# Desktop dancing humanoid robot, servo-driven

**Who and why**
- Schools and contest clubs need a small humanoid that dances on a desk and that pupils can program.
- We sell it assembled, through specialist dealers, who also repair it. They want few kinds of spare part.
- Volume: 1,000 a year.

**What it must do**
- 17 driven axes, shared among legs, arms and head.
- Lunge sideways with one leg stretched 30° out and both soles flat.
- Raise its arms overhead and bend its elbows.
- Swing an arm through 90° within 0.5 s, one beat of dance music.
- Carry 50 g on an outstretched hand.
- Bear its whole weight on one foot, and half of it on one hand while getting up.

**Size and mass**
- At most 400 mm tall when upright.
- At most 2 kg, ready to run.

**Power**
- 7.4 V nominal supply on board.
- 1.5 hours at an average of 10 W.
- Battery pack certified to IEC 62133-2.
- The user changes the pack with one screwdriver.
- One control on the front cuts all drives at once.

**What it must work with**
- Charging adaptor: 10 to 20 V, 5.5 x 2.1 mm barrel plug.
- A computer over USB, a phone over Bluetooth, and a 38 kHz infrared remote held above or behind the robot.

**Where it works**
- Indoors on dry desks, 10 to 35 °C.
- Pupils handle it and watch it move, so the mechanism should stay visible and moving leads must not chafe.

**Design reasoning**

**1. What the floor asks of the joints**

I plan for 1.86 kg, or 18.2 N, and load the structure with 18.5 N on a foot and 9.1 N on a hand. The lengths below give these torques:

- Shoulder, arm level, pushing up: 9.1 N x 0.14 m = 1.27 N m, briefly.
- Elbow: 9.1 N x 0.0825 m = 0.75 N m.
- Knee, 34 mm ahead of the ankle with all the weight above the ankle: 18.2 x 0.034 = 0.62 N m.
- Hip roll, on one leg with level hips: 18.2 x 0.034 = 0.62 N m.
- Ankle pitch, all the weight at the heel edge: 18.2 x 0.073 = 1.33 N m, briefly.

**2. One servo for all 17 axes**

I choose a 60 g serial bus servo with metal gears and load feedback: 1.67 N m stalled and 300°/s at 7.4 V. I take a third of stall, 0.55 N m, as its steady torque.

- A 1 N m servo would stall while the robot gets up.
- A 90 g servo adds 17 x 30 g = 0.51 kg and brings the robot to 2.37 kg, over the limit.

One type also gives dealers one joint spare.

**3. Where the axes go**

- Five in each leg: hip roll, hip pitch, knee, ankle pitch, ankle roll.
- Three in each arm: shoulder pitch, shoulder roll, elbow.
- One in the neck.

Turning hips would take two axes from the arms, and the dance needs overhead arms and elbows more than turns on the spot.

**4. Servo cases as bones**

The servos are the limbs' blocks, and brackets join them. Full shells would hide the mechanism and need many moulds for 1,000 robots.

On fourteen joints a free-running idler faces the horn, so a fork holds the servo on both sides, 50.5 mm apart. The neck and both shoulder pitches hang on the horn alone, because the torso fills the far side.

**5. Crossing two axes within the height**

At hip and ankle, a cross-shaped bracket sets the roll and pitch axes 42 mm apart. The height is 42 + 68 + 60 + 42 + 14 = 226 mm to the hip roll axes, plus 136 mm to the head's top: 362 mm.

The short cross has a price. The ankle servo's far corner lies 31.2 mm from its axis and the web only 20 mm, so the leg tilts just 19° over that servo. Reaching 40° would take 14 mm more in each cross and make the robot 390 mm tall. The servo therefore points outward, and a lunge tilts the leg the other way, where 61° is free.

The hip roll axes stand 68 mm apart. Each leg is 57.1 mm wide over its screw heads, which leaves 10.9 mm between the legs.

**6. Sheet that a stalled servo twists**

All 29 brackets and covers are aluminium 5052-H32, which bends to an inside radius equal to its thickness. They have 17 shapes, so laser cutting and a press brake suit the volume.

Because the idler spins freely, one cheek takes the full torque and twists the web of a cross or yoke, 19 mm wide:

- 2 mm sheet: 3 x 1,670 / (19 x 2²) = 66 MPa.
- 1.5 mm sheet: 117 MPa, over the 92 MPa at which 5052-H32 may yield in shear (its guaranteed 160 MPa / √3).

Crosses and yokes are therefore 2 mm, the other brackets 1.5 mm, and covers, mask, head back and strap 1 mm. The sum leaves out the crosses' 14 mm hole; the stress at its edge must be worked out before release. The short steps in the upper arm plates and shins stand at 70°, so sin 70° = 94% of the torque twists them: 105 and 110 MPa at stall by the same formula, over yield. The bends beside them help, but unless a finer calculation clears them, both parts must go to 2 mm sheet (59 and 62 MPa). Either way these steps need a stall test.

**7. A torso that clamps its servos**

Two identical plates, 40.5 mm apart, clamp both end faces of the hip roll servos. An inverted U on top holds the neck servo between the two shoulder servos. A box with separate servo mounts would add pieces and depth.

The battery lies on the front plate and the controller stands on the rear one. Each has its own cover.

**8. Feet**

Each sole is 72.5 x 132 mm and reaches 48 mm outward but only 24.5 mm inward, which leaves 19 mm between the soles. A low holder grips the ankle servo by its lower screw row, so the axis stays 14 mm above the desk.

**9. Current and leads**

Two 18650 cells of 2.2 Ah hold 7.4 x 2.2 = 16.3 Wh, or 1.6 hours at 10 W.

A servo takes about 0.66 A at steady torque and a plug contact bears 3 A, so four servos (2.6 A) are the most on one chain. Six chains leave the controller:

- one for each leg below the hip roll;
- one for each arm beyond the shoulder pitch;
- one for both hip rolls;
- one for both shoulder pitches and the neck.

All servos stalled would ask 17 x 2 = 34 A of a pack good for 22 A. The controller must therefore hold the total to 22 A from the start, and after half a second lower the torque limits until the total is 12 A and no chain takes over 3 A.

Leads have slack loops at the joints. Rubber grommets line the crosses, and edging lines the notches for the arm leads. A 12 mm bore passes a plug that measures 10.8 mm across its corners.

**10. Bought parts**

- Servos with horns and idlers, battery pack, latching 16 mm button, charger socket.
- Radio module, infrared receiver, plugs and ready-made leads.
- Grommets, edging, clips, M2 and M3 screws, self-clinching nuts and standoffs.

**Making**

- Cut each blank by laser, fold it, deburr and anodise.
- Drill in a jig after bending where holes must line up across folds.
- Bend the joggles of the shins before their walls.
- Press nuts and standoffs in after anodising.
- Have the controller built as a four-layer board.
- Cut the battery's foam pad with a steel-rule die.

**Assembly and service**

1. Centre the servos and fit horns and idlers. The neck and shoulder pitch servos get their horns only once they are in the deck, because a 19 mm horn does not pass its 14 mm holes.
2. Screw the shoulder servos into the deck, then the neck servo with its leads already plugged in.
3. Add the rear plate, hip servos, their leads and the front plate.
4. Fit the head, then the arms, then the legs, each leg built from the sole upward. To close a joint, push the idler in 0.8 mm, pass the fork over the horn's 0.5 mm pilot and drop it on.
5. Fit the controller and plug in the six chains.
6. Strap in the battery and connect it.
7. Plug in the button and charger leads while the covers stand 50 mm off, then close the covers.

To change the pack, undo four chest screws and two strap screws, all cross-recessed.

**Check against the brief**

- 17 axes: met.
- Few kinds of spare part: met for the joints, with one type of servo; the sheet parts still come in 17 shapes.
- Height of 400 mm: met, 362 mm.
- Mass of 2 kg: 1.86 kg estimated; to be weighed.
- Lunge of 30° with flat soles: met; the starting pose spreads one leg 36°.
- Arms overhead, elbows bending: met, with 190° of shoulder roll and 100° each way at the elbow.
- 90° in 0.5 s: 90 / 300 = 0.3 s at rated speed; to be tested with the arm's inertia.
- 50 g on a hand: met. Even if the arm's two outer servos, 0.12 kg, hung at the fingertips too, the shoulder would hold 0.17 x 9.81 x 0.14 = 0.23 N m of its steady 0.55.
- Weight on one foot: met by calculation, but with level hips or a deeply bent knee for short poses only. The sheet holds, with 110 x 0.62 / 1.67 = 41 MPa in the shin's step against 92, yet the hip roll and such a knee each need 0.62 N m or more against a steady 0.55. For longer standing the controller must store a leaning pose, which isn't programmed yet. The torso leans 16° over the standing leg, and that leg tilts 8° the same way, which brings the weight over its ankle. The free leg stays parallel to it, with its foot 68 x sin 16° = 19 mm up. The arm on the standing side points straight out from the torso, the other overhead. Torso with head, free leg and arms then load the standing hip roll with 9.81 x (0.69 x 0.021 + 0.41 x 0.088 - 0.35 x 0.012) = 0.45 N m. The knee, bent only 12°, lies 8 mm ahead of the ankle: 18.2 x 0.008 = 0.15 N m. The 0.55 is itself assumed, so the pose is to be tested for balance and heating.
- Half the weight on a hand: 1.27 N m against 1.67 at stall; to be tested, above all the shoulder's single-sided horn.
- 7.4 V supply: met, two 3.7 V cells in series.
- 1.5 hours at 10 W: 1.6 hours by calculation; to be tested, since the 9% in hand must cover both ageing and the charge left at the low-voltage limit. If it doesn't, the pack needs cells above 2.2 Ah that still give 22 A.
- IEC 62133-2: to be shown by the pack's certificate.
- Pack change with one screwdriver: met.
- Front stop: met; the chest button turns off the MOSFET that feeds all six chains. There are no brakes, so the robot sinks when it is pressed.
- Adaptor, USB, Bluetooth, infrared: provided for; the infrared window looks up, and its range is to be tested. Reception from behind isn't shown; if it proves weak, the lens must tilt back and its window reach round into the cover's rear face.
- Dry desks up to 35 °C: servos are unsealed and the back is vented; warming is to be tested.
- Visible mechanism: met. Leads that do not chafe: the crosses and notches are lined, but wear at the moving joints is to be tested. Open joints can also pinch fingers, at stall with 1.67 / 0.03 = 56 N 30 mm from the axis; guards or a lower torque limit must be settled before pupils handle it.

The dance should need at most 0.49 N m from any servo, an estimate still to be tested. Dragging a sole, or holding a leg far out to the side, can overload the hip rolls, so programs must avoid both. Pupils will try them all the same, and the 3 A limit of that chain lets one hip roll stall at 2 A and overheat. The controller therefore also reads each servo's load over the bus and lowers any servo that stays overloaded to its steady 0.55 N m. How soon, and whether 0.55 is low enough for a motor at standstill, has to be found in a heating test before release. A pose that needs more then sags.

design.py (build123d, millimetres) builds the pieces and their assembly, and ends with product, the parts list, where each made piece names the folder of its shop programs. Part 1 of 2:

FILE: design.py
"""A desktop dancing biped of 17 bus servos and folded aluminium brackets."""

import math
from collections import defaultdict

from build123d import *


# Sheet, each bent to an inside radius of its thickness: brackets; covers; crosses and yokes, whose webs a stalled servo twists
T, SKIN, YOKE_T = 1.5, 1.0, 2.0
M2, M3, SPARE_HOLE = 2, 3, 3
M2_CLOSE, M2_CLEAR = 2.2, 2.4  # ISO 273: fine on horns and flat plates, medium where holes meet across bends
SHORT_SCREW_L, YOKE_SCREW_L, DECK_SCREW_L, CASE_SCREW_L, M3_SCREW_L = 4, 5, 5, 6, 6
CLINCH_HOLE, CLINCH_KNURL, CLINCH_SHANK, CLINCH_D, CLINCH_H = 4.2, 4.28, 1.38, 6.35, 1.5  # self-clinching nut S-M2-2
LOCK_NUT, LOCK_NUT_H, LOCK_RING_H = 4, 1.6, 0.6  # ISO 10511 M2

# Links, from axis to axis; the torso's origin lies midway between the hip roll axes
HIP_X, SHOULDER_X, SHOULDER_Z = 34, 88.5, 64
CROSS, THIGH, SHIN, ANKLE, UPPER_ARM = 42, 68, 60, 14, 58

LEAN, NECK_TURN = 12, 55
LEG_SPREAD, HIP_PITCH, LEFT_KNEE = {-1: 9, 1: 36}, {-1: 38, 1: 4}, 12
SHOULDER_PITCH, SHOULDER_ROLL, ELBOW = {-1: 4, 1: 0}, {-1: 188, 1: 95}, {-1: 39, 1: 24}
SWAY, SWING, CIRCLES, BEAT, BEATS_A_POSE = 66, 12, 2, 0.2, 6  # in the dance the hips circle: so far to the left, and so far fore and aft

# Travel of each axis, from the upright robot with hanging arms; hip pitch and inward ankle roll end where the cross brackets come near
TRAVEL = {"neck": (-90, 90), "shoulder pitch": (-120, 120), "shoulder roll": (0, 190), "elbow": (-100, 100), "hip roll": (-15, 60),
          "hip pitch": (-75, 70), "knee": (0, 120), "ankle pitch": (-70, 70), "ankle roll": (-19, 61)}
MAKE_WAY = {"right elbow": {"right shoulder roll": -90}, "left hip roll": {"right hip roll": 30}, "left shoulder roll": {"left shoulder pitch": -60}}

# Bus servo: the output is along +z, the case reaches along +x
CASE_L, CASE_W, CASE_H, CASE_EDGE = 40, 20, 40.5, 0.6
CASE_R, CASE_END, FACE = CASE_W / 2, CASE_L - CASE_W / 2, CASE_H / 2
CASE_SEAMS, NOSE_BEVEL = (-15.5, 10), 3
NEAR, MID, FAR, ROW, CASE_TAP = 13, 21, 28, 8, 6  # M2 holes in both end faces
COLLAR_D, COLLAR_H, BOSS_D, BOSS_H = 13, 1, 6, 3.25
SPLINE_D, SPLINE_ROOT, SPLINE_TEETH, SPLINE_H, SHAFT_IN = 5.9, 5.4, 25, 4, 6  # 25T servo spline, M3 centre thread
HORN_D, HORN_T, HORN_RISE, HUB_D, HUB_H, HORN_PCD = 19, 3, 5, 9, 0.5, 14
HORN = FACE + HORN_RISE
DISC_LEAD_IN, PILOT_D, PILOT_H = 0.8, 7.8, 0.5  # the horn's pilot enters the centre hole of its bracket
IDLER_IN, IDLER_OUT, IDLER_RECESS = 0.8, 0.3, 8  # the idler's end float each way, and the recess for its screw
WAFER_D, WAFER_H, IDLER_SCREW_L = 7, 0.8, 5
SOCKET_X, SOCKET_Z = 1, -11
STALL_TORQUE, STEADY_TORQUE, SERVO_SPEED = 1.67, 0.55, 300  # at 7.4 V; the steady torque is taken as a third of stall

# Molex 5264 plugs and 5267 sockets, by pins and pitch, with plain shanks and without their solder tails
BUS, SWITCH, CHARGE = (3, 2.5), (4, 2.5), (2, 2.5)
PIN, PIN_GRIP, PIN_L, PLUG_END, PLUG_W, PLUG_IN, PLUG_KEY, PLUG_PLAY = 0.64, 0.04, 3, 1.3, 3, 5, 0.6, 0.1
PLUG_RIM, PLUG_HEAD_W, PLUG_HEAD_H, LEAD_RISE = 1.2, 4, 2.6, 1.5
LEAD_D, POWER_WIRE_D, THIN_WIRE_D = 2.4, 2.2, 1.1  # 3 x 22 (the button's 4 x 26), 18 and 24 AWG; the twisted wires of a lead are drawn as one
CLIP_AT, CLIP_L, CLIP_W, CLIP_WALL = 16, 8, 10, 1  # holds an arm's lead on its roll servo, so far from the axis
CLIP_RISE = CLIP_WALL + LEAD_D / 2

# Brackets
CHEEK_W, CENTRE_HOLE, HORN_CLEAR = 19, 8, 12.5
CROSS_FILLET, CROSS_HOLE = 6, 14
LEAD_GROMMET_D, LEAD_GROMMET_BORE, LEAD_GROMMET_LIP = 16, 12, 1  # lines that hole; a bus plug, 10.8 across its corners, passes the bore
CASE_PLAY = 0.2  # between a servo's case and each wall of its channel, for the scatter of two bends
CHANNEL = FACE + CASE_PLAY
TIE_HOLE_X, TIE_HOLE_Y = 14, 6.5  # spare holes, back from the axis and to each side
JOGGLE_ANGLE = 70
ARM_START, ARM_JOGGLE = 17, 34
WEB, WALL_EDGE = CASE_R + 1, CASE_R + 0.5  # the inside of the hand's and the shin's web, and the free edge of their walls
LUG = 10  # where a wall ends beside a horn
PALM_END, THUMB_END, THUMB_W = 45, 60.5, 8
KNUCKLE, KNUCKLE_ANGLE, FINGER_L, TIP_ANGLE, TIP_L = 50, 18, 31, 72, 9.5
FINGERS, FINGER_W, FINGER_GAP, FINGER_ROOT = 5, 6, 1.5, 3
THIGH_FRONT, THIGH_PLATE, THIGH_SPLAY = 26, 38, 30
SHIN_TOP, SHIN_PLATE, SHIN_JOGGLE = 22.5, 20.5, 21.5

# Foot: x runs outward from the ankle roll axis
SOLE_IN, SOLE_OUT, SOLE_L, SOLE_Y, TOE_R_IN, TOE_R_OUT = -24.5, 48, 132, 7, 16, 13
RIM_L, RIM_H, EAR_L, EAR_H = 96, 7, 18, 10
TOE_HOLES_X, TOE_HOLES_PITCH, TOE_HOLES_IN, SIDE_HOLES_IN, SIDE_HOLES_PITCH = 12.5, 20, 5, 7.5, 38
HOLDER_IN, HOLDER_OUT, HOLDER_TAB, HOLDER_TAB_H, HOLDER_LIP = -14, 36, (10.5, 30.5), 4.5, 1.5
FOOT_BOLTS = [(x, y) for x in (-11, 33.5) for y in (-14.5, 14.5)]
SUNK_HOLE, SUNK_D = 2.4, 4.5  # countersinks for ISO 10642 M2

# Torso frame
HIP_SPLAY = 30
DECK_Z, DECK_X, DECK_FRONT, DECK_BACK, DECK_SIDE_Z = 76, 60.5, -24, 32, 33
COLLAR_HOLE, LEAD_NOTCH_W, LEAD_NOTCH_L, LEAD_NOTCH_Z = 14, 10, 10, 58
EDGING_WALL, EDGING_LAP = 0.8, 1.5
FRAME_FOOT_X, FRAME_FOOT_Z, FRAME_HIP_X, FRAME_HIP_Z, FRAME_TOP_X = 12, -2.5, 45.5, (22, 36), 40
FRAME_NOTCH_X, FRAME_NOTCH_Z, FRAME_LIP, FRAME_SCREW_Y = 22, 34, 9.5, 14.5
FRAME_TOP_SCREWS, FRAME_FOOT_SCREW = (27, 35), 7
GROMMET_Z, GROMMET_HOLE, GROMMET_D, GROMMET_BORE, GROMMET_LIP, POWER_WIRE_Z = 11.5, 16, 21, 12, 2, 8.5  # the socket on the controller's supply lead passes the bore

# Chest and back covers
CHEST_Y, CHEST_X, CHEST_CORNER_X, CHEST_CORNER_Z = 45, 37.5, 33.5, 6
WING_ANGLE, WING_L, WING_Z, WING_NOTCH_L, WING_NOTCH_Z, WING_FOOT_L = 40, 30, 35, 18, 33, 2
BUTTON_Z, BUTTON_HOLE = 60, 16.2
BACK_Y, COVER_LAP, COVER_SCREW_X, COVER_SCREW_IN, APRON_Y = 57, 9, 50, 5, 31
VENT_L, VENT_W, VENT_PITCH, VENT_Z, VENTS, USB_WINDOW, KEY_HOLE = 36, 2.5, 6, 56, 4, (14, 11), 4.5
IR_WINDOW = (16, 10)
JACK_AT, JACK_HOLE, JACK_NUT, JACK_NUT_H = (-12, 9), 8.2, 13, 4
JACK_D, JACK_THREAD_L, JACK_L, JACK_TAIL_D, JACK_RIM_D, JACK_RIM_H, JACK_BORE, JACK_PIN = 8, 8, 13, 6.5, 10, 2, 5.6, 2  # DC socket 5.5 x 2.1, M8 x 1

# Head
HEAD_Z = DECK_Z + HORN_RISE
HEAD_L, HEAD_TOP, HEAD_BASE_X, JAW_ANGLE, JAW_L, HEAD_LEAN = 45, 134.5, 8, 47, 9.5, 4
MASK_Y, TAB_Z, TAB_H, TAB_L, TAB_SCREW_Y = HEAD_L / 2, 124, 14.5, 7.5, 16.5
MASK_RIM = [(0, 81.5), (6.5, 82.5), (18, 90.5), (20.8, 136), (9, 131.5), (7.5, 131)]
MASK_EYE = [(2.7, 102.5), (9.5, 107), (12, 112), (4.5, 108.5)]
MASK_CREST, MASK_NOSE = [(0, 122.5), (2, 129.5), (-2, 129.5)], [(0, 113), (1.5, 116), (-1.5, 116)]
MASK_SLITS = [((8.2, 133), (6.4, 121)), ((7.5, 127.2), (15, 129.5)), ((6.4, 121), (14.5, 123.7)), ((20.5, 111.5), (11, 96.5)), ((6.3, 89.5), (3, 81))]
SLIT_W = 1.2
LID_X, LID_TONGUE, LID_Z = 15.5, 6.5, MASK_RIM[-1][1] - SKIN

# Power button: 16 mm barrel, short body
BEZEL_D, BEZEL_H, BARREL_D, BARREL_L, BUTTON_D, BUTTON_DEPTH, BUTTON_TRAVEL = 18, 2, 16, 10, 12.5, 16, 2
BUTTON_TABS, BUTTON_TAB_L, BUTTON_NUT, BUTTON_NUT_H = [(-4.5, 0), (-1.5, 0), (1.5, 0), (4.5, 0)], 5, 18, 3
BUTTON_TAB, BUTTON_KEY, BUTTON_KEY_Y, BUTTON_PLUG = (0.5, 2.8), 1.5, 3.5, (13, 9, 9)  # its tabs, its polarising peg, and the plug that is pushed on to them

# Battery of two 18650 cells, its pad and its strap
PACK_L, PACK_W, PACK_T, PACK_Z = 68, 37, 18.5, 29
PAD_L, PAD_W, PAD_T, PAD_Z, PAD_SQUEEZE, PAD_R = 60, 11, 3, 28.5, 1, 2
STRAP_W, STRAP_PLAY, STRAP_SCREW_X, STRAP_TAB_W, STRAP_TAB_L = 16, 0.5, 40.5, 10, 7
PACK_Y = FACE + T + PAD_T - PAD_SQUEEZE
PACK_PLUG_X, PACK_PLUG_Y, TAPE_T = 22, 35, 2  # its plug hangs under it on foam tape, which keeps the XT30 pair off the cells

# Controller, seen from behind, about its middle
BOARD_L, BOARD_W, BOARD_T, BOARD_R, BOARD_Z, BOARD_HOLES, BOARD_HOLE = 70, 49, 1.6, 2, 45, (63, 42), 3.2
STANDOFF_D, STANDOFF_L = 4.2, 14
PORT_X, PORT_PITCH, PORT_W, PORT_H = 31, 11.2, 4.9, 6
INLET_AT, SWITCH_PORT_AT, CHARGE_PORT_AT, RADIO_AT, USB_AT, KEY_AT = (0, -19.5), (0, 20.5), (23, -20.5), (24.5, 5), (19, -10.5), (-20, 0)
HEADER_PINS, HEADER_PITCH, HEADER_H, RADIO_L, RADIO_W, RADIO_T = 4, 2.54, 8.5, 27, 13, 1
SOLDER_PITCH, SOLDER_HOLE = 6, 2.15  # the supply lead is soldered in
INLET_L, INLET_W, INLET_H, INLET_PITCH, INLET_PLUG_H = 10.2, 5.2, 10.7, 5, 7.4  # XT30; both heights take in the sleeved solder cups
KEY_W, KEY_BODY_H, KEY_H, KEY_D, KEY_TRAVEL = 6, 3.5, 22, 3.5, 0.25  # tactile switch with a long stem, without its solder tails
IR_AT, IR_BODY, IR_LENS_R, IR_LENS_Y, IR_LENS_Z, IR_LEAD = (-22, 21.5), (6, 3.5, 7), 2, 8.5, 7, 0.5  # TSOP4338, its lens measured from its holes; without solder tails

# The leads' ways: link, place and direction, as on the left side. Their loops are the slack for the joints' travel
LEADS = {
    "leg feed": [("torso", (41, 41.5, 25), (-0.1, -0.3, -1)), ("torso", (32, 37, 13), (-1, -0.3, -0.5)), ("torso", (17.5, 27, 0), (-0.3, -1, -0.7))],
    "right hip": [("torso", (15, 22, -3.5), (-0.3, -1, -0.8)), ("torso", (18, -12.5, -9.5), (1, -0.3, 0)), ("torso", (33, -6, -14), (0.5, 0.9, -1)),
                  ("hip", (1, -3.5, -23.5), (-0.2, -0.2, -1))],
    "left hip": [("torso", (17, 8, -7.5), (0.2, -1, -0.3)), ("torso", (26.5, -1.5, -13), (0.9, 0.1, -0.3)), ("hip", (3, -0.5, -19.5), (0.4, -0.1, -0.9)), ("thigh", (-0.5, -8, 9.5), (-0.5, -0.4, -0.6))],
    "thigh": [("thigh", (5, 10, -21), (0.3, -0.1, -1)), ("thigh", (5, 10, -47), (-0.3, 0.1, -1))],
    "right knee": [("thigh", (11, -9.5, -79.5), (1, 0.9, -0.5)), ("shin", (9.5, 5.5, -22.5), (-0.4, 1, -0.8)), ("shin", (5, 15, -43.5), (-0.2, 0.1, -0.8))],
    "left knee": [("thigh", (0, -10, -77.5), (0.8, 0.4, -1)), ("shin", (-3.5, 0, -24), (-0.6, 0.9, -0.5)), ("shin", (-5.5, 15, -30), (0.4, 1, -0.5)),
                  ("shin", (8.5, 19, -46.5), (0.1, -0.4, -1))],
    "right ankle": [("ankle", (0.5, -16.5, -7.5), (0.5, -1, -0.4)), ("ankle", (15.5, -21, -13.5), (1, 0.6, -0.2)), ("ankle", (20, -11, -13), (-0.2, 1, 0.2)),
                    ("ankle", (9.5, -2, -12), (-0.9, 0.1, -0.2)), ("ankle", (1, -1, -22.5), (0, 0.2, -0.9))],
    "left ankle": [("ankle", (9.5, -20, 2.5), (1, -0.1, -0.2)), ("ankle", (16.5, -16.5, -2.5), (0.4, 1, -1)), ("ankle", (7.5, -4, -11.5), (-0.9, 0.4, -0.4)),
                   ("ankle", (2, -1.5, -25), (0.4, 0.1, -1))],
    "arm": [("torso", (50, 32, 58), (1, -0.7, 0)), ("torso", (61, 28.5, 58), (1, 0.3, 0)), ("torso", (69, 43, 59), (0.1, 1, -0.1)), ("shoulder", (-8.5, 56.5, -2.5), (1, 0, 0)),
            ("shoulder", (0.5, 46, 0), (-0.1, -1, 0)), ("upper arm", (-11, 29.5, -18.5), (-0.5, -0.4, -1)), ("upper arm", (-13.5, 20, -28.5), (0.1, -1, -0.1)),
            *[("upper arm", (-CASE_R - CLIP_RISE, -SOCKET_Z, end * CLIP_L / 2 - CLIP_AT), (0, 0, 1)) for end in (-1, 1)]],
    "elbow": [("upper arm", (14.5, 7, -20), (0, -0.6, -1)), ("upper arm", (10, -6, -33.5), (-1, -0.8, -0.8)), ("upper arm", (-3.5, -8.5, -39.5), (-0.9, 0.2, -0.3))],
    "shoulder feed": [("torso", (45, 33, 48), (0.2, -1, 0.4)), ("torso", (45, 21, 57), (-0.3, -1, 0.7))],
    "neck": [("torso", (14, -7, 57.5), (-0.5, 1, -0.4))],
    "hip feed": [("torso", (47.5, 31, 41.5), (0.3, -1, -0.3)), ("torso", (49.5, 14, 30), (0, -1, -0.5)), ("torso", (46.5, -2.5, 17.5), (-0.2, 0, -0.7))],
    "pelvis": [("torso", (15, -0.5, -1), (-1, -0.2, 0.3)), ("torso", (-15, -0.5, -1), (-1, 0.2, -0.3))],
    # The button's lead passes the neck servo on one side; its loop lets the chest come 50 mm off before it is unplugged
    "button": [("torso", (21, -28, 55), (1, -0.5, 0)), ("torso", (31, -33, 63), (0.1, -0.3, 1)), ("torso", (21, -35, 73), (-1, 0, 0)), ("torso", (-4, -33, 73), (-1, 0.3, 0)),
               ("torso", (-15, -18, 71), (0, 1, 0)), ("torso", (-15, 26, 72), (0, 1, 0.1)), ("torso", (-6, 39, 75.5), (1, 0.9, -0.2))],
}
# The same for the charger's two wires, whose loop serves the back cover: place, direction, and each wire's offset from the pair's middle
CHARGER_WAY = [((-22, 46, 12), (0.3, 0.4, -1), (0.5, -0.5)), ((-10, 50, 6), (1, 0.1, 0), (0, -0.6)), ((4, 51, 19), (1, 0, 0.5), (0, -0.6)),
               ((22, 49, 20), (1, -0.2, -0.3), (0, -0.6)), ((28, 45, 10), (-0.2, -0.4, -1), (0, -0.6)), ((18, 38.5, 6.5), (-1, 0, 0.2), (0, -0.6))]

BASE = (Align.CENTER, Align.CENTER, Align.MIN)
SIDES = (-1, 1)
FIVE_HOLES = [(x, s * ROW) for x in (MID, FAR) for s in SIDES] + [(FAR, 0)]
CASE_HOLES = [(NEAR, s * ROW) for s in SIDES] + FIVE_HOLES
FOUR_HOLES = [(x, s * ROW) for x in (NEAR, FAR) for s in SIDES]
HIP_HOLES = [(MID, ROW), (FAR, ROW), (FAR, -ROW)]


def sin(degrees):
    return math.sin(math.radians(degrees))


def cos(degrees):
    return math.cos(math.radians(degrees))


def turned(point, angle, origin=(0, 0)):
    """A point of a sketch, turned about the origin and moved."""
    x, y, *radius = point
    return (origin[0] + x * cos(angle) - y * sin(angle), origin[1] + x * sin(angle) + y * cos(angle), *radius)


def outline(*corners):
    """A face through the corners; a third number rounds that corner."""
    face = Face(Wire.make_polygon([c[:2] for c in corners]))
    for x, y, radius in (c for c in corners if len(c) > 2):
        face = face.fillet_2d(radius, [face.vertices().sort_by_distance((x, y, 0))[0]])
    return face


def about_x(*half):
    """The outline of this half and its mirror image in the x axis."""
    return outline(*half, *[(x, -y, *r) for x, y, *r in reversed(half) if y])


def about_y(*half):
    """The outline of this half and its mirror image in the y axis."""
    return outline(*half, *[(-x, y, *r) for x, y, *r in reversed(half) if x])


def holes(points, d):
    with Locations(*points):
        Circle(d / 2, mode=Mode.SUBTRACT)


def ring(count, start=0):
    """Places on the horn's bolt circle."""
    return [turned((HORN_PCD / 2, 0), start + 360 * k / count) for k in range(count)]


def horn_holes(at, spare=None):
    """The centre hole and the four screw holes for a horn, with spare holes between them."""
    with Locations(at):
        Circle(CENTRE_HOLE / 2, mode=Mode.SUBTRACT)
        holes(ring(4), M2_CLOSE)
        if spare:
            holes(ring(4, 45), spare)


def cheek(reach, width=CHEEK_W, spare=None):
    """A strip along x that ends round about a horn's axis."""
    Rectangle(reach, width, align=(Align.MIN, Align.CENTER))
    with Locations((reach, 0)):
        Circle(width / 2)
    horn_holes((reach, 0), spare)
    if spare:
        holes([(reach - TIE_HOLE_X, s * TIE_HOLE_Y) for s in SIDES], SPARE_HOLE)


def fold(plane, at, heading, angle, width, t=T):
    """Adds a bend at an edge of the flat that lies on plane, and gives the plane of the flange beyond it.
    at: the edge's middle; heading: the way out of the flat; a positive angle folds up."""
    edge = Plane(plane.location * Location((*at, 0), (0, 0, heading)))
    pivot = Axis(edge.origin + edge.z_dir * (2 * t if angle > 0 else -t), edge.y_dir * (-1 if angle > 0 else 1))
    corners = [edge.from_local_coords((0, u * width / 2, z)) for u, z in ((-1, 0), (1, 0), (1, t), (-1, t))]
    revolve(Face(Wire.make_polygon(corners)), pivot, abs(angle))
    swing = lambda v: v.rotate(Axis((0, 0, 0), pivot.direction), abs(angle))
    return Plane(pivot.position + swing(edge.origin - pivot.position), swing(edge.x_dir), swing(edge.z_dir))


def joggle_flat(rise):
    return (rise - 3 * T * (1 - cos(JOGGLE_ANGLE))) / sin(JOGGLE_ANGLE)


def joggle_run(rise):
    return 3 * T * sin(JOGGLE_ANGLE) + joggle_flat(rise) * cos(JOGGLE_ANGLE)


def joggle(plane, at, heading, way, width, rise):
    """Adds the step from a servo's case out to its horn, and gives the plane beyond it."""
    ramp = fold(plane, at, heading, way * JOGGLE_ANGLE, width)
    extrude(ramp * about_x((0, width / 2), (joggle_flat(rise), width / 2)), T, dir=ramp.z_dir)
    return fold(ramp, (joggle_flat(rise), 0), 0, -way * JOGGLE_ANGLE, width)


# ---- Limbs


def make_cross_bracket():
    """Hip and ankle: one pair of cheeks up, one pair down, and a hole for the lead."""
    web, arm, half = Plane.XY.offset(-YOKE_T / 2), HORN - YOKE_T, CHEEK_W / 2
    with BuildPart() as cross:
        with BuildSketch(web):
            add(outline(*[turned(c, a) for a in range(0, 360, 90) for c in ((arm, -half), (arm, half), (half, half, CROSS_FILLET))]))
            holes([(0, 0)], CROSS_HOLE)
        extrude(amount=YOKE_T)
        for heading, angle in ((90, 90), (270, 90), (0, -90), (180, -90)):
            with BuildSketch(fold(web, turned((arm, 0), heading), heading, angle, CHEEK_W, YOKE_T)):
                cheek(CROSS / 2 - 1.5 * YOKE_T)
            extrude(amount=YOKE_T)
    return cross.part


def make_shoulder_yoke():
    """The web lies on the pitch horn at z = 0; the cheeks take the roll servo."""
    arm = HORN - YOKE_T
    with BuildPart() as yoke:
        with BuildSketch():
            Rectangle(CHEEK_W, 2 * arm)
            horn_holes((0, 0), M2_CLOSE)
        extrude(amount=YOKE_T)
        for s in SIDES:
            with BuildSketch(fold(Plane.XY, (0, s * arm), s * 90, 90, CHEEK_W, YOKE_T)):
                cheek(SHOULDER_X - DECK_X - HORN_RISE - 2 * YOKE_T, spare=M2_CLOSE)
            extrude(amount=YOKE_T)
    return yoke.part


def make_upper_arm_plate():
    """Lies on the shoulder servo's end face at z = 0, and steps out to the elbow's horn or idler."""
    with BuildPart() as plate:
        with BuildSketch():
            add(about_x((ARM_START, CASE_R, 0.5), (ARM_JOGGLE, CASE_R)))
            holes(FIVE_HOLES, M2_CLOSE)
        extrude(amount=T)
        with BuildSketch(joggle(Plane.XY, (ARM_JOGGLE, 0), 0, 1, CASE_W, HORN_RISE)):
            cheek(UPPER_ARM - ARM_JOGGLE - joggle_run(HORN_RISE), CASE_W, SPARE_HOLE)
        extrude(amount=T)
    return plate.part


def make_hand():
    """A channel round the elbow servo, with a thumb on each wall, four slots for the fingers and one bent tip; it serves both hands."""
    back, flat, edge = Plane.XY.offset(-WEB - T), CHANNEL - T, WEB - T
    palm = FINGERS * (FINGER_W + FINGER_GAP) - FINGER_GAP
    thumb = WALL_EDGE - THUMB_W
    with BuildPart() as hand:
        with BuildSketch(back):
            add(about_x((LUG, flat), (PALM_END, flat), (PALM_END, palm / 2), (KNUCKLE, palm / 2)))
        extrude(amount=T)
        for s in SIDES:
            wall = fold(back, ((LUG + PALM_END) / 2, s * flat), s * 90, 90, PALM_END - LUG)
            with BuildSketch(wall), Locations((edge, s * (LUG + PALM_END) / 2)):  # about the elbow's axis
                corners = [(-edge, LUG), (-edge, PALM_END), (thumb, PALM_END, 2), (thumb, THUMB_END - THUMB_W / 2), (WALL_EDGE, THUMB_END - THUMB_W / 2), (WALL_EDGE, LUG, 0.5)]
                add(outline(*[(x, -s * y, *r) for x, y, *r in corners]))
                with Locations((WALL_EDGE - THUMB_W / 2, -s * (THUMB_END - THUMB_W / 2))):
                    Circle(THUMB_W / 2)
                holes([(0, 0)], 2 * HORN_CLEAR)
                holes([(y, -s * x) for x, y in CASE_HOLES], M2_CLEAR)
            extrude(amount=T)
        knuckles = fold(back, (KNUCKLE, 0), 0, KNUCKLE_ANGLE, palm)
        with BuildSketch(knuckles):
            Rectangle(FINGER_L, palm, align=(Align.MIN, Align.CENTER))
            with Locations((FINGER_L / 2, 0)), GridLocations(1, FINGER_W + FINGER_GAP, 1, FINGERS - 1):
                SlotOverall(FINGER_L - 2 * FINGER_ROOT, FINGER_GAP, mode=Mode.SUBTRACT)
        extrude(amount=T)
        with BuildSketch(fold(knuckles, (FINGER_L, 0), 0, TIP_ANGLE, palm)):
            add(about_x((0, palm / 2), (TIP_L, palm / 2, 2)))
        extrude(amount=T)
    return hand.part


def make_thigh():
    """A channel about the hip pitch axis (x); both servos lean from their axes toward its plain front."""
    front, flat, edge = Plane((0, -THIGH_FRONT, -THIGH / 2), (1, 0, 0), (0, 1, 0)), CHANNEL - T, THIGH_FRONT - 2 * T
    on_wall = lambda point: turned(point, -90 - THIGH_SPLAY, (edge, THIGH / 2))  # from the upper servo's sizes
    with BuildPart() as thigh:
        with BuildSketch(front):
            Rectangle(2 * flat, THIGH_PLATE)
        extrude(amount=T)
        for heading in (0, 180):
            with BuildSketch(fold(front, turned((flat, 0), heading), heading, 90, THIGH_PLATE)):
                add(about_x((0, THIGH_PLATE / 2), on_wall((LUG, -WEB, 1)), on_wall((LUG, WEB, 1))))
                holes([(edge, s * THIGH / 2) for s in SIDES], 2 * HORN_CLEAR)
                holes([(x, s * y) for x, y in map(on_wall, FOUR_HOLES) for s in SIDES], M2_CLEAR)
            extrude(amount=T)
    return thigh.part


def make_shin():
    """A short channel round the ankle servo, whose walls step out to the knee's horn and idler on the x axis."""
    middle, flat, edge = SHIN_TOP + SHIN_PLATE / 2, CHANNEL - T, WEB - T
    front = Plane((0, -WEB - T, -middle), (1, 0, 0), (0, 1, 0))
    with BuildPart() as shin:
        with BuildSketch(front):
            Rectangle(2 * flat, SHIN_PLATE)
        extrude(amount=T)
        for s, heading in ((1, 0), (-1, 180)):
            wall = fold(front, (s * flat, 0), heading, 90, SHIN_PLATE)
            with BuildSketch(wall), Locations((edge, -s * middle)):  # about the knee's axis
                corners = [(-edge, SHIN_JOGGLE), (edge, SHIN_JOGGLE), (WALL_EDGE, SHIN - FAR - M2), (WALL_EDGE, SHIN_TOP + SHIN_PLATE, 1), (-edge, SHIN_TOP + SHIN_PLATE)]
                add(outline(*[(x, s * y, *r) for x, y, *r in corners]))
                holes([(y, s * (SHIN - x)) for x, y in FIVE_HOLES], M2_CLEAR)
            extrude(amount=T)
            with BuildSketch(joggle(wall, (edge, s * (SHIN_JOGGLE - middle)), -s * 90, -1, CHEEK_W, HORN - CHANNEL)):
                cheek(SHIN_JOGGLE - joggle_run(HORN - CHANNEL))
            extrude(amount=T)
    return shin.part


def make_foot_holder():
    """Lies on the sole at z = 0; its two tabs take the lower row of the ankle roll servo's holes, and a low lip stiffens each end."""
    flat, tab_x, tab_l = CHANNEL - T, sum(HOLDER_TAB) / 2, HOLDER_TAB[1] - HOLDER_TAB[0]
    with BuildPart() as holder:
        with BuildSketch():
            add(about_x((HOLDER_IN, flat - 1), (HOLDER_TAB[0], flat - 1), (HOLDER_TAB[0], flat), (HOLDER_TAB[1], flat), (HOLDER_TAB[1], flat - 1), (HOLDER_OUT, flat - 1)))
            holes(FOOT_BOLTS, M2_CLEAR)
        extrude(amount=T)
        for s in SIDES:
            with BuildSketch(fold(Plane.XY, (tab_x, s * flat), s * 90, 90, tab_l)):
                add(about_x((0, tab_l / 2), (HOLDER_TAB_H, tab_l / 2, 1)))
                holes([(ANKLE - ROW - 3 * T, s * (tab_x - x)) for x in (NEAR, MID, FAR)], M2_CLEAR)
            extrude(amount=T)
        for x, heading in ((HOLDER_OUT, 0), (HOLDER_IN, 180)):
            with BuildSketch(fold(Plane.XY, (x, 0), heading, 90, 2 * (flat - 1))):
                add(about_x((0, flat - 1), (HOLDER_LIP, flat - 1, 1)))
            extrude(amount=T)
    return holder.part


def make_left_sole():
    """Stands on z = 0, under the ankle roll servo; both long edges are turned up, with an ear at each end."""
    plane, end, rim = Plane((0, SOLE_Y, 0)), SOLE_L / 2, RIM_L / 2
    inner, outer = SOLE_IN + 2 * T, SOLE_OUT - 2 * T
    with BuildPart() as sole:
        with BuildSketch(plane):
            add(about_x((inner, rim), (inner + T, rim, 0.5), (inner + T, rim + T, 0.5), (SOLE_IN, rim + T), (SOLE_IN, end, TOE_R_IN),
                        (SOLE_OUT, end, TOE_R_OUT), (SOLE_OUT, rim + T, 1), (outer - T, rim + T, 0.5), (outer - T, rim, 0.5), (outer, rim)))
            with Locations((TOE_HOLES_X, 0)), GridLocations(TOE_HOLES_PITCH, SOLE_L - 2 * TOE_HOLES_IN, 3, 2):
                Circle(SPARE_HOLE / 2, mode=Mode.SUBTRACT)
            with Locations(((SOLE_IN + SOLE_OUT) / 2, 0)), GridLocations(SOLE_OUT - SOLE_IN - 2 * SIDE_HOLES_IN, SIDE_HOLES_PITCH, 2, 3):
                Circle(SPARE_HOLE / 2, mode=Mode.SUBTRACT)
        extrude(amount=T)
        for x, heading in ((outer, 0), (inner, 180)):
            with BuildSketch(fold(plane, (x, 0), heading, 90, RIM_L)):
                add(about_x((0, rim), (EAR_H - 2 * T, rim, 4), (EAR_H - 2 * T, rim - EAR_L + 2, 3), (RIM_H - 2 * T, rim - EAR_L, 1)))
            extrude(amount=T)
        with Locations(Plane.XY.reverse()), Locations(*[(x, -y) for x, y in FOOT_BOLTS]):
            CounterSinkHole(SUNK_HOLE / 2, SUNK_D / 2, T, 90)
    return sole.part


def make_right_sole():
    with BuildPart() as sole:
        add(make_left_sole())
        mirror(about=Plane.YZ, mode=Mode.REPLACE)
    return sole.part


# ---- Torso


def hip_point(point, s=1):
    """Where a point of a hip roll servo's end face lies on the frame plates."""
    x, z, *radius = turned(point, 90 + HIP_SPLAY, (HIP_X, 0))
    return (s * x, z, *radius)


COVER_SCREWS = [(u * COVER_SCREW_X, y) for y in (DECK_FRONT + COVER_SCREW_IN, DECK_BACK - COVER_SCREW_IN) for u in SIDES]
EAR_SCREWS = {v: [(u * x, v * FRAME_SCREW_Y) for x in FRAME_TOP_SCREWS for u in SIDES] for v in SIDES}
STRAP_SCREWS = [(s * STRAP_SCREW_X, PACK_Z) for s in SIDES]
BOARD_POSTS = [(u * BOARD_HOLES[0] / 2, v * BOARD_HOLES[1] / 2) for u in SIDES for v in SIDES]


def make_neck_deck():
    """An inverted U: the neck servo hangs under its top, a shoulder servo inside each wall"""
    top, flat, depth, middle = Plane.XY.offset(DECK_Z), DECK_X - T, DECK_BACK - DECK_FRONT, (DECK_BACK + DECK_FRONT) / 2
    with BuildPart() as deck:
        with BuildSketch(top):
            add(about_y((flat, DECK_FRONT), (flat, DECK_BACK)))
            holes([(0, 0)], COLLAR_HOLE)
            holes(COVER_SCREWS, CLINCH_HOLE)
        extrude(amount=T)
        with Locations(top.offset(T)), Locations(*[(y, x) for x, y in FOUR_HOLES], *EAR_SCREWS[-1], *EAR_SCREWS[1]):
            CounterSinkHole(SUNK_HOLE / 2, SUNK_D / 2, T, 90)
        for s, heading in ((1, 0), (-1, 180)):
            with BuildSketch(fold(top, (s * flat, middle), heading, -90, depth)):
                add(about_x((0, depth / 2), (DECK_Z - T - DECK_SIDE_Z, depth / 2, 8)))
                with Locations((DECK_Z - T - SHOULDER_Z, -s * middle)):  # about the shoulder pitch axis
                    holes([(0, 0)], COLLAR_HOLE)
                    holes(FOUR_HOLES, M2_CLEAR)
                    with Locations((SHOULDER_Z - LEAD_NOTCH_Z, s * DECK_BACK)):
                        SlotOverall(2 * LEAD_NOTCH_L, LEAD_NOTCH_W, rotation=90, mode=Mode.SUBTRACT)  # the arm's lead
            extrude(amount=T)
    return deck.part


def make_frame_plate():
    """Two of these sandwich the hip roll servos and hang under the deck; drawn as the front one"""
    plane, low, high = Plane.XZ.offset(FACE), FRAME_FOOT_Z + 2 * T, DECK_Z - 2 * T
    lip, ear, ear_x = FACE - T - FRAME_LIP, FRAME_TOP_X - FRAME_NOTCH_X, (FRAME_TOP_X + FRAME_NOTCH_X) / 2
    screw = FACE - T - FRAME_SCREW_Y
    with BuildPart() as plate:
        with BuildSketch(plane):
            add(about_y((FRAME_FOOT_X, low), hip_point((LUG, WEB, 1)), hip_point((LUG, -WEB, 1)), (FRAME_HIP_X, FRAME_HIP_Z[0], 2), (FRAME_HIP_X, FRAME_HIP_Z[1], 2),
                        (FRAME_TOP_X, FRAME_HIP_Z[1] + 6, 2), (FRAME_TOP_X, high), (FRAME_NOTCH_X, high), (FRAME_NOTCH_X, FRAME_NOTCH_Z, 4)))
            holes([(s * HIP_X, 0) for s in SIDES], 2 * HORN_CLEAR)
            holes([(x, BOARD_Z + z) for x, z in BOARD_POSTS], STANDOFF_D)
            holes(STRAP_SCREWS, CLINCH_HOLE)
            holes([(0, GROMMET_Z)], GROMMET_HOLE)
        extrude(amount=T)
        with Locations(plane.offset(T)), Locations(*[hip_point(p, s) for p in HIP_HOLES for s in SIDES]):
            CounterSinkHole(SUNK_HOLE / 2, SUNK_D / 2, T, 90)  # no screw head stands under the battery
        for s in SIDES:
            with BuildSketch(fold(plane, (s * ear_x, high), 90, -90, ear)):
                add(about_x((0, ear / 2), (lip, ear / 2, 1.5)))
                holes([(screw, x - ear_x) for x in FRAME_TOP_SCREWS], CLINCH_HOLE)
            extrude(amount=T)
        with BuildSketch(fold(plane, (0, low), -90, -90, 2 * FRAME_FOOT_X)):
            add(about_x((0, FRAME_FOOT_X), (lip, FRAME_FOOT_X, 1.5)))
            holes([(screw, s * FRAME_FOOT_SCREW) for s in SIDES], CLINCH_HOLE)
        extrude(amount=T)
    return plate.part


def cover(depth, deck_edge, openings, window=None):
    """A face at y = -depth with two swept wings, a top flange that laps the deck, and a tongue under the frame. window: x and depth of a slot in the top flange."""
    face, low, high = Plane.XZ.offset(depth - SKIN), FRAME_FOOT_Z + SKIN, DECK_Z + T - SKIN
    wing_top, start = DECK_Z, depth - 2 * SKIN
    wing_x, wing_y = CHEST_X + (2 * SKIN) * sin(WING_ANGLE) + WING_L * cos(WING_ANGLE), WING_L * sin(WING_ANGLE)
    wing_mid, lap = (wing_top + CHEST_CORNER_Z) / 2, start - deck_edge + COVER_LAP
    with BuildPart() as shell:
        with BuildSketch(face):
            add(about_y((CHEST_CORNER_X, low), (CHEST_X, CHEST_CORNER_Z), (CHEST_X, wing_top), (CHEST_X - SKIN, wing_top), (CHEST_X - SKIN, high)))
            add(openings, mode=Mode.SUBTRACT)
        extrude(amount=SKIN)
        for s, heading in ((1, 0), (-1, 180)):
            with BuildSketch(fold(face, (s * CHEST_X, wing_mid), heading, -WING_ANGLE, wing_top - CHEST_CORNER_Z, SKIN)):
                corners = [(0, CHEST_CORNER_Z), (WING_FOOT_L, CHEST_CORNER_Z), (WING_NOTCH_L, WING_NOTCH_Z, 0.5), (WING_L, WING_Z, 1), (WING_L, wing_top, 1), (0, wing_top)]
                add(outline(*[(x, s * (z - wing_mid), *r) for x, z, *r in corners]))
            extrude(amount=SKIN)
        with BuildSketch(fold(face, (0, high), 90, -90, 2 * (CHEST_X - SKIN), SKIN)):
            add(about_x((0, CHEST_X - SKIN), (0, CHEST_X + 2 * SKIN), (wing_y - SKIN, wing_x, 1), (lap, wing_x, 1)))
            holes([(start - deck_edge + COVER_SCREW_IN, s * COVER_SCREW_X) for s in SIDES], M2_CLEAR)
            if window:
                with Locations((start - window[1], -window[0])):
                    SlotOverall(*IR_WINDOW, mode=Mode.SUBTRACT)
        extrude(amount=SKIN)
        with BuildSketch(fold(face, (0, low), -90, -90, 2 * CHEST_CORNER_X, SKIN)):
            add(about_x((0, CHEST_CORNER_X), (start - APRON_Y, CHEST_CORNER_X, 2), (start - APRON_Y, FRAME_FOOT_X, 2), (start - FRAME_LIP, FRAME_FOOT_X, 2)))
            holes([(start - FRAME_SCREW_Y, s * FRAME_FOOT_SCREW) for s in SIDES], M2_CLEAR)
        extrude(amount=SKIN)
    return shell.part


def make_chest_cover():
    with BuildSketch() as opening, Locations((0, BUTTON_Z)):
        Circle(BUTTON_HOLE / 2)
    return cover(CHEST_Y, -DECK_FRONT, opening.sketch)


def make_back_cover():
    """Vents for air and sound, a window for the USB plug, holes for the key and the charger, and a window on top over the infrared lens"""
    with BuildSketch() as openings:
        with Locations((0, VENT_Z + VENT_PITCH / 2)), GridLocations(1, VENT_PITCH, 1, VENTS):
            SlotOverall(VENT_L, VENT_W)
        with Locations((USB_AT[0], BOARD_Z + USB_AT[1])):
            RectangleRounded(*USB_WINDOW, 1.5)
        with Locations((KEY_AT[0], BOARD_Z + KEY_AT[1])):
            Circle(KEY_HOLE / 2)
        with Locations(JACK_AT):
            Circle(JACK_HOLE / 2)
    return cover(BACK_Y, DECK_BACK, openings.sketch, (IR_AT[0], FACE + STANDOFF_L + BOARD_T + IR_LENS_Z))


def make_battery_strap():
    """A hat with a tab above and below the pack; its feet lie on the front frame plate"""
    top = Plane.XZ.offset(PACK_Y + PACK_T).shift_origin((0, -PACK_Y - PACK_T, PACK_Z))
    x, z = PACK_L / 2 + STRAP_PLAY - SKIN, PACK_W / 2 + STRAP_PLAY - SKIN
    wall, foot = PACK_Y + PACK_T - FACE - T - 3 * SKIN, x + 3 * SKIN
    with BuildPart() as strap:
        with BuildSketch(top):
            add(about_x((-x, STRAP_W / 2), (-STRAP_TAB_W / 2, STRAP_W / 2, 3), (-STRAP_TAB_W / 2, z), (STRAP_TAB_W / 2, z), (STRAP_TAB_W / 2, STRAP_W / 2, 3), (x, STRAP_W / 2)))
        extrude(amount=SKIN)
        for s, heading in ((1, 0), (-1, 180)):
            side = fold(top, (s * x, 0), heading, -90, STRAP_W, SKIN)
            with BuildSketch(side):
                Rectangle(wall, STRAP_W, align=(Align.MIN, Align.CENTER))
            extrude(amount=SKIN)
            with BuildSketch(fold(side, (wall, 0), 0, 90, STRAP_W, SKIN)):
                add(about_x((0, STRAP_W / 2), (FRAME_HIP_X - foot, STRAP_W / 2, 2)))
                holes([(STRAP_SCREW_X - foot, 0)], M2_CLEAR)
            extrude(amount=SKIN)
            with BuildSketch(fold(top, (0, s * z), s * 90, -90, STRAP_TAB_W, SKIN)):
                add(about_x((0, STRAP_TAB_W / 2), (STRAP_TAB_L, STRAP_TAB_W / 2, 2)))
            extrude(amount=SKIN)
    return strap.part


def make_battery_pad():
    """Self-adhesive foam, which the strap squeezes"""
    with BuildPart() as pad:
        with BuildSketch():
            RectangleRounded(PAD_L, PAD_W, PAD_R)
        extrude(amount=PAD_T)
    return pad.part


def make_controller():
    with BuildPart() as board:
        with BuildSketch():
            RectangleRounded(BOARD_L, BOARD_W, BOARD_R)
            holes(BOARD_POSTS, BOARD_HOLE)
            holes([(INLET_AT[0] + s * SOLDER_PITCH / 2, INLET_AT[1]) for s in SIDES], SOLDER_HOLE)
        extrude(amount=BOARD_T)
    return board.part


# ---- Head

WALL_ANGLE = 90 - HEAD_LEAN
WALL_X = HEAD_BASE_X + 2 * T * sin(WALL_ANGLE) + JAW_L * cos(JAW_ANGLE)  # outside, where the wall leaves the jaw's bend
WALL_Z = HEAD_Z + 2 * T * (1 - cos(WALL_ANGLE)) + JAW_L * sin(JAW_ANGLE)


def head_x(z):
    """Half the width of the head's shell at this height."""
    return WALL_X + (z - WALL_Z) / sin(WALL_ANGLE) * cos(WALL_ANGLE)


def make_head_shell():
    """A U on the neck horn, with a bevelled jaw and walls that lean outward. Mask and back bear on its edges, which step in for their tabs' bends."""
    base = Plane.XY.offset(HEAD_Z)
    up_wall = lambda z: (z - WALL_Z) / sin(WALL_ANGLE)
    seat_top = up_wall(TAB_Z - TAB_H / 2 - SKIN)
    with BuildPart() as shell:
        with BuildSketch(base):
            Rectangle(2 * HEAD_BASE_X, HEAD_L)
            holes([(0, 0)], CENTRE_HOLE)
            holes(ring(4, 45), M2_CLOSE)
        extrude(amount=T)
        for s, heading in ((1, 0), (-1, 180)):
            jaw = fold(base, (s * HEAD_BASE_X, 0), heading, JAW_ANGLE, HEAD_L)
            with BuildSketch(jaw):
                Rectangle(JAW_L, HEAD_L, align=(Align.MIN, Align.CENTER))
            extrude(amount=T)
            with BuildSketch(fold(jaw, (JAW_L, 0), 0, WALL_ANGLE - JAW_ANGLE, HEAD_L)):
                add(about_x((0, MASK_Y), (seat_top, MASK_Y), (seat_top, MASK_Y - SKIN, 0.5), (up_wall(HEAD_TOP), MASK_Y - SKIN, 1)))
                holes([(up_wall(TAB_Z), v * TAB_SCREW_Y) for v in SIDES], CLINCH_HOLE)
            extrude(amount=T)
    return shell.part


def tab_point(out, up):
    """A point of the mask or the head's back, measured from the middle of a tab's bend."""
    return turned((out - SKIN, up), -HEAD_LEAN, (head_x(TAB_Z), TAB_Z))


TAB_SEAT = [tab_point(out, up) for out, up in ((1.3, -TAB_H / 2 - 1), (-0.5, -TAB_H / 2 - 1), (-0.5, -TAB_H / 2), (0, -TAB_H / 2),
                                                (0, TAB_H / 2), (-0.5, TAB_H / 2), (-0.5, TAB_H / 2 + 1), (1.3, TAB_H / 2 + 1))]


def head_tabs(plane):
    """Adds the two tabs that are screwed to the shell's walls."""
    x, z = tab_point(0, 0)
    for s, heading in ((1, -HEAD_LEAN), (-1, 180 + HEAD_LEAN)):
        tab = fold(plane, (s * x, z), heading, -90, TAB_H, SKIN)
        face = about_x((0, TAB_H / 2), (TAB_L, TAB_H / 2, 1)) - Face(Wire.make_circle(M2_CLEAR / 2, Plane((MASK_Y - SKIN - TAB_SCREW_Y, 0, 0))))
        extrude(tab * face, SKIN, dir=tab.z_dir)


def make_mask():
    plane = Plane.XZ.offset(MASK_Y)
    with BuildPart() as mask:
        with BuildSketch(plane):
            add(about_y(*MASK_RIM[:3], *TAB_SEAT, (*MASK_RIM[3], 0.5), *MASK_RIM[4:]))
            for opening in (MASK_CREST, MASK_NOSE, MASK_EYE, [(-x, z) for x, z in MASK_EYE]):
                add(outline(*opening), mode=Mode.SUBTRACT)
            for (x0, z0), (x1, z1) in MASK_SLITS:
                for s in SIDES:
                    SlotArc(Edge.make_line((s * x0, z0), (s * x1, z1)), SLIT_W, mode=Mode.SUBTRACT)
        extrude(amount=SKIN)
        head_tabs(plane)
    return mask.part


def make_head_back():
    """Closes the back of the head; its lid folds in between two ears and rests with a tongue on the mask's crest. Drawn in the mask's place."""
    plane, ear = Plane.XZ.offset(MASK_Y), LID_X + SKIN
    with BuildPart() as back:
        with BuildSketch(plane):
            add(about_y((HEAD_BASE_X + 1, HEAD_Z, 1), (WALL_X, WALL_Z - 1, 1), *TAB_SEAT, (*MASK_RIM[3], 0.5), (ear, MASK_RIM[3][1], 0.5),
                        (ear, LID_Z - 0.5), (LID_X, LID_Z - 0.5), (LID_X, LID_Z)))
        extrude(amount=SKIN)
        head_tabs(plane)
        with BuildSketch(fold(plane, (0, LID_Z), 90, -90, 2 * LID_X, SKIN)):
            add(about_x((0, LID_X), (HEAD_L - 2 * SKIN, LID_X, 1), (HEAD_L - 2 * SKIN, LID_TONGUE, 0.5), (HEAD_L, LID_TONGUE, 0.5)))
        extrude(amount=SKIN)
    return back.part


# ---- Bought parts


def plug_length(pins, pitch):
    return (pins - 1) * pitch + 2 * PLUG_END


def pin_row(pins, pitch):
    return GridLocations(pitch, 1, pins, 1)


def plug_room(kind, play):
    """The section of a plug's shank, with its polarising rib."""
    x, y = plug_length(*kind) / 2 + play, PLUG_W / 2 + play
    return about_y((x, -y), (x, y), (PLUG_KEY + play, y), (PLUG_KEY + play, y + PLUG_KEY / 2))


def servo_socket(side):
    """The mouth of the socket in one side face; its y runs toward the horn."""
    return Plane((SOCKET_X, side * CASE_R, SOCKET_Z), (-side, 0, 0), (0, side, 0))


def spline(play=0):
    return outline(*[turned(((SPLINE_ROOT, SPLINE_D)[k % 2] / 2 + play, 0), 180 * k / SPLINE_TEETH) for k in range(2 * SPLINE_TEETH)])


def case_outline(inset=0):
    r = CASE_R - inset
    return about_x((0, r), (CASE_END - inset, r, 1.5)) + Face(Wire.make_circle(r))


def make_servo_case():
    """Gear cover, middle and bottom cover; motor, gears, potentiometer and driver stay undrawn."""
    with BuildPart() as case:
        with BuildSketch(Plane.XY.offset(-FACE)):
            add(case_outline())
        extrude(amount=CASE_H)
        chamfer(case.edges().group_by(Axis.Z)[0] + case.edges().group_by(Axis.Z)[-1], CASE_EDGE)
        with BuildSketch(Plane.XZ):
            Polygon((-CASE_R, FACE - NOSE_BEVEL), (NOSE_BEVEL - CASE_R, FACE), (-CASE_R, FACE), align=None)
        extrude(amount=CASE_R, both=True, mode=Mode.SUBTRACT)
        with BuildSketch(*[Plane.XY.offset(z) for z in CASE_SEAMS]):
            add(case_outline(-1))
            add(case_outline(0.2), mode=Mode.SUBTRACT)
        extrude(amount=0.3, mode=Mode.SUBTRACT)
        with Locations((0, 0, FACE)):
            Cylinder(COLLAR_D / 2, COLLAR_H, align=BASE)
        with Locations((0, 0, -FACE - BOSS_H)):
            Cylinder(BOSS_D / 2, BOSS_H, align=BASE)
            Cylinder(M3 / 2, CASE_TAP, align=BASE, mode=Mode.SUBTRACT)
        with Locations((0, 0, FACE - SHAFT_IN)):
            Cylinder(SPLINE_D / 2 + 0.05, SHAFT_IN + COLLAR_H, align=BASE, mode=Mode.SUBTRACT)
        with Locations(*[(x, y, z) for x, y in CASE_HOLES for z in (-FACE, FACE - CASE_TAP)]):
            Cylinder(M2 / 2, CASE_TAP, align=BASE, mode=Mode.SUBTRACT)
        with BuildSketch(*map(servo_socket, SIDES)):
            add(plug_room(BUS, PLUG_PLAY))
        extrude(amount=-PLUG_IN - PLUG_PLAY, mode=Mode.SUBTRACT)
        with Locations(*[servo_socket(s).offset(-PLUG_IN - PLUG_PLAY) for s in SIDES]), pin_row(*BUS):
            Box(PIN, PIN, PIN_L, align=BASE)
    return case.part


def make_servo_output():
    with BuildPart() as output:
        with Locations((0, 0, FACE - SHAFT_IN + 0.1)):
            Cylinder(SPLINE_D / 2, SHAFT_IN + COLLAR_H - 0.1, align=BASE)
        with BuildSketch(Plane.XY.offset(FACE + COLLAR_H)):
            add(spline())
        extrude(amount=SPLINE_H - COLLAR_H)
        with Locations((0, 0, FACE + SPLINE_H)):
            Hole(M3 / 2, CASE_TAP)
    return output.part


def disc(hub_h):
    """Horn and idler alike: the face for the bracket lies at z = HORN."""
    with BuildPart() as wheel:
        with BuildSketch(Plane.XY.offset(HORN)):
            Circle(HORN_D / 2)
        extrude(amount=-HORN_T)
        chamfer(wheel.edges().sort_by(Axis.Z)[0], 0.3)
        chamfer(wheel.edges().sort_by(Axis.Z)[-1], DISC_LEAD_IN)
        with Locations((0, 0, HORN - HORN_T - hub_h)):
            Cylinder(HUB_D / 2, hub_h, align=BASE)
        with Locations(*[(x, y, HORN) for x, y in ring(4)]):
            Hole(M2 / 2, HORN_T)
    return wheel.part


def make_servo_horn():
    with BuildPart() as horn:
        add(disc(HUB_H))
        with Locations((0, 0, HORN)):
            Cylinder(PILOT_D / 2, PILOT_H, align=BASE)
        chamfer(horn.edges().sort_by(Axis.Z)[-1], 0.3)
        with BuildSketch(Plane.XY.offset(FACE + SPLINE_H)):
            add(spline(0.01))
        extrude(amount=-SPLINE_H, mode=Mode.SUBTRACT)
        with Locations((0, 0, HORN + PILOT_H)):
            Hole(M3 / 2 + 0.1, HORN_T)
    return horn.part


def make_servo_idler():
    """Runs on the case's boss with 0.08 of play, captive under its screw. Pushed in, it lets a fork pass over the horn's pilot with 0.3 to spare."""
    with BuildPart() as idler:
        add(disc(HORN_RISE - HORN_T - IDLER_IN))
        with Locations((0, 0, HORN)):
            CounterBoreHole(BOSS_D / 2 + 0.04, IDLER_RECESS / 2, HORN_RISE - BOSS_H + IDLER_OUT, HORN_RISE)
    return idler.part


def crimp_plug(kind):
    with BuildPart() as plug:
        with BuildSketch():
            add(plug_room(kind, 0))
        extrude(amount=-PLUG_IN)
        Box(plug_length(*kind) + 2 * PLUG_RIM, PLUG_HEAD_W, PLUG_HEAD_H, align=BASE)
        with Locations((0, PLUG_HEAD_W / 4, PLUG_HEAD_H)), pin_row(*kind):
            Box(1.4, PLUG_HEAD_W / 2 + 0.4, 2, mode=Mode.SUBTRACT)  # wire entries
        with Locations((0, 0, -PLUG_IN)), pin_row(*kind):
            Box(PIN - PIN_GRIP, PIN - PIN_GRIP, PIN_L + 1, align=BASE, mode=Mode.SUBTRACT)  # contacts
    return plug.part


def board_socket(kind):
    """An upright socket with its pins"""
    with BuildPart() as socket:
        Box(plug_length(*kind) + 2 * PLUG_RIM, PORT_W, PORT_H, align=BASE)
        with BuildSketch(Plane.XY.offset(PORT_H)):
            add(plug_room(kind, PLUG_PLAY))
        extrude(amount=-PLUG_IN - PLUG_PLAY, mode=Mode.SUBTRACT)
        with Locations((0, 0, PORT_H - PLUG_IN - PLUG_PLAY)), pin_row(*kind):
            Box(PIN, PIN, PIN_L, align=BASE)
    return socket.part

def make_radio_socket():
    """A socket strip"""
    with BuildPart() as socket:
        Box(HEADER_PITCH, HEADER_PINS * HEADER_PITCH, HEADER_H, align=BASE)
        with Locations((0, 0, HEADER_H - PLUG_IN - 1)), GridLocations(1, HEADER_PITCH, 1, HEADER_PINS):
            Box(PIN - PIN_GRIP, PIN - PIN_GRIP, PLUG_IN + 1, align=BASE, mode=Mode.SUBTRACT)
    return socket.part


def make_radio_module():
    """Its header stands on z = 0, and its board lies over the controller"""
    with BuildPart() as module:
        Box(HEADER_PITCH, HEADER_PINS * HEADER_PITCH, HEADER_PITCH, align=BASE)
        with Locations((0, 0, -PLUG_IN)), GridLocations(1, HEADER_PITCH, 1, HEADER_PINS):
            Box(PIN, PIN, PLUG_IN, align=BASE)
        with Locations(((HEADER_PITCH - RADIO_L) / 2, 0, HEADER_PITCH)):
            Box(RADIO_L, RADIO_W, RADIO_T, align=BASE)
            with Locations((0, 0, RADIO_T)):
                Box(RADIO_W, RADIO_W - 2, 1.5, align=BASE)  # shield
    return module.part


def make_charger_jack():
    """A panel socket for a 5.5 x 2.1 barrel plug"""
    with BuildPart() as jack:
        Cylinder(JACK_RIM_D / 2, JACK_RIM_H, align=BASE)
        with Locations((0, 0, -JACK_L)):
            Cylinder(JACK_TAIL_D / 2, JACK_L, align=BASE)
        with Locations((0, 0, -JACK_THREAD_L)):
            Cylinder(JACK_D / 2, JACK_THREAD_L, align=BASE)
            Cylinder(JACK_BORE / 2, JACK_THREAD_L + JACK_RIM_H, align=BASE, mode=Mode.SUBTRACT)
            Cylinder(JACK_PIN / 2, JACK_THREAD_L, align=BASE)
    return jack.part


def grommet(hole, t, d, bore, lip):
    """The sheet's outer face lies on z = 0"""
    with BuildPart() as rubber:
        with Locations((0, 0, 0), (0, 0, -t - lip)):
            Cylinder(d / 2, lip, align=BASE)
        fillet(rubber.edges().filter_by(GeomType.CIRCLE), 0.4 * lip)
        with Locations((0, 0, -t)):
            Cylinder(hole / 2, t, align=BASE)
        with Locations((0, 0, lip)):
            Hole(bore / 2, t + 2 * lip)
    return rubber.part


def make_edging():
    """A length of U-section strip that lines the notch of an arm's lead; the notch opens toward +y, the wall's middle is z = 0"""
    with BuildPart() as edging:
        for grow, reach, mode in ((EDGING_LAP, T / 2 + EDGING_WALL, Mode.ADD), (2 * EDGING_LAP, T / 2, Mode.SUBTRACT), (-EDGING_WALL, 2 * T, Mode.SUBTRACT)):
            with BuildSketch():
                SlotOverall(2 * (LEAD_NOTCH_L + grow), LEAD_NOTCH_W + 2 * grow, rotation=90)
                if grow > EDGING_LAP:  # the groove for the sheet
                    SlotOverall(2 * LEAD_NOTCH_L, LEAD_NOTCH_W, rotation=90, mode=Mode.SUBTRACT)
            extrude(amount=reach, both=True, mode=mode)
        split(bisect_by=Plane.XZ)
    return edging.part


def xt30(inset=0):
    """The keyed section of an XT30 connector."""
    x, y = INLET_L / 2 - inset, INLET_W / 2 - inset
    return about_x((-x, y - 1.2), (1.2 - x, y), (x, y))


def make_battery_socket():
    """On the end of the controller's supply lead"""
    with BuildPart() as socket:
        extrude(xt30(), INLET_H, dir=(0, 0, -1))
        extrude(xt30(0.6), PLUG_IN + PLUG_PLAY, dir=(0, 0, -1), mode=Mode.SUBTRACT)
    return socket.part


def make_battery_plug():
    with BuildPart() as plug:
        extrude(xt30(), INLET_PLUG_H, dir=(0, 0, 1))
        extrude(xt30(0.6 + PLUG_PLAY), PLUG_IN, dir=(0, 0, -1))
    return plug.part


def make_plug_tape():
    """Lies on the battery's plug at z = 0"""
    with BuildPart() as tape:
        Box(INLET_PLUG_H, INLET_L - 3, TAPE_T, align=BASE)
    return tape.part


def make_battery():
    """Two cells and their protection board in shrink sleeve"""
    with BuildPart() as pack:
        with BuildSketch(Plane.YZ):
            RectangleRounded(PACK_T, PACK_W, 5)
        extrude(amount=PACK_L / 2, both=True)
        fillet(pack.faces().filter_by(Axis.X).edges(), 1.5)
    return pack.part


def make_button_body():
    with BuildPart() as body:
        Cylinder(BEZEL_D / 2, BEZEL_H, align=BASE)
        chamfer(body.edges().sort_by(Axis.Z)[-1], 0.8)
        with Locations((0, 0, -BARREL_L)):
            Cylinder(BARREL_D / 2, BARREL_L, align=BASE)
        with Locations((0, 0, -BUTTON_DEPTH)):
            Cylinder(BARREL_D / 2 - 1, BUTTON_DEPTH, align=BASE)
        with Locations(*[(x, y, -BUTTON_DEPTH - BUTTON_TAB_L) for x, y in BUTTON_TABS]):
            Box(*BUTTON_TAB, BUTTON_TAB_L, align=BASE)
        with Locations((0, BUTTON_KEY_Y, -BUTTON_DEPTH - BUTTON_TAB_L)):
            Box(BUTTON_KEY, BUTTON_KEY, BUTTON_TAB_L, align=BASE)
        with Locations((0, 0, BEZEL_H)):
            Hole(BUTTON_D / 2 + 0.1, 2.6 + BUTTON_TRAVEL)
    return body.part


def make_button_cap():
    with BuildPart() as cap:
        with Locations((0, 0, BEZEL_H - 2.5)):
            Cylinder(BUTTON_D / 2, 2.8, align=BASE)
        fillet(cap.edges().sort_by(Axis.Z)[-1], 0.5)
    return cap.part


def make_button_plug():
    """Its mouth lies on z = 0, against the button's back"""
    with BuildPart() as plug:
        with BuildSketch():
            RectangleRounded(*BUTTON_PLUG[:2], 2)
        extrude(amount=-BUTTON_PLUG[2])
        with BuildSketch():
            with Locations(*BUTTON_TABS):
                Rectangle(BUTTON_TAB[0] - PIN_GRIP, BUTTON_TAB[1] + 2 * PLUG_PLAY)  # contacts
            with Locations((0, BUTTON_KEY_Y + BUTTON_KEY / 2)):
                Rectangle(BUTTON_KEY + 2 * PLUG_PLAY, 2 * (BUTTON_KEY + PLUG_PLAY))
        extrude(amount=-BUTTON_TAB_L - 1, mode=Mode.SUBTRACT)
    return plug.part


def make_key_body():
    """Stands on the controller at z = 0"""
    with BuildPart() as body:
        Box(KEY_W, KEY_W, KEY_BODY_H, align=BASE)
        with Locations((0, 0, KEY_BODY_H)):
            Hole(KEY_D / 2 + 0.1, 1 + KEY_TRAVEL)
    return body.part
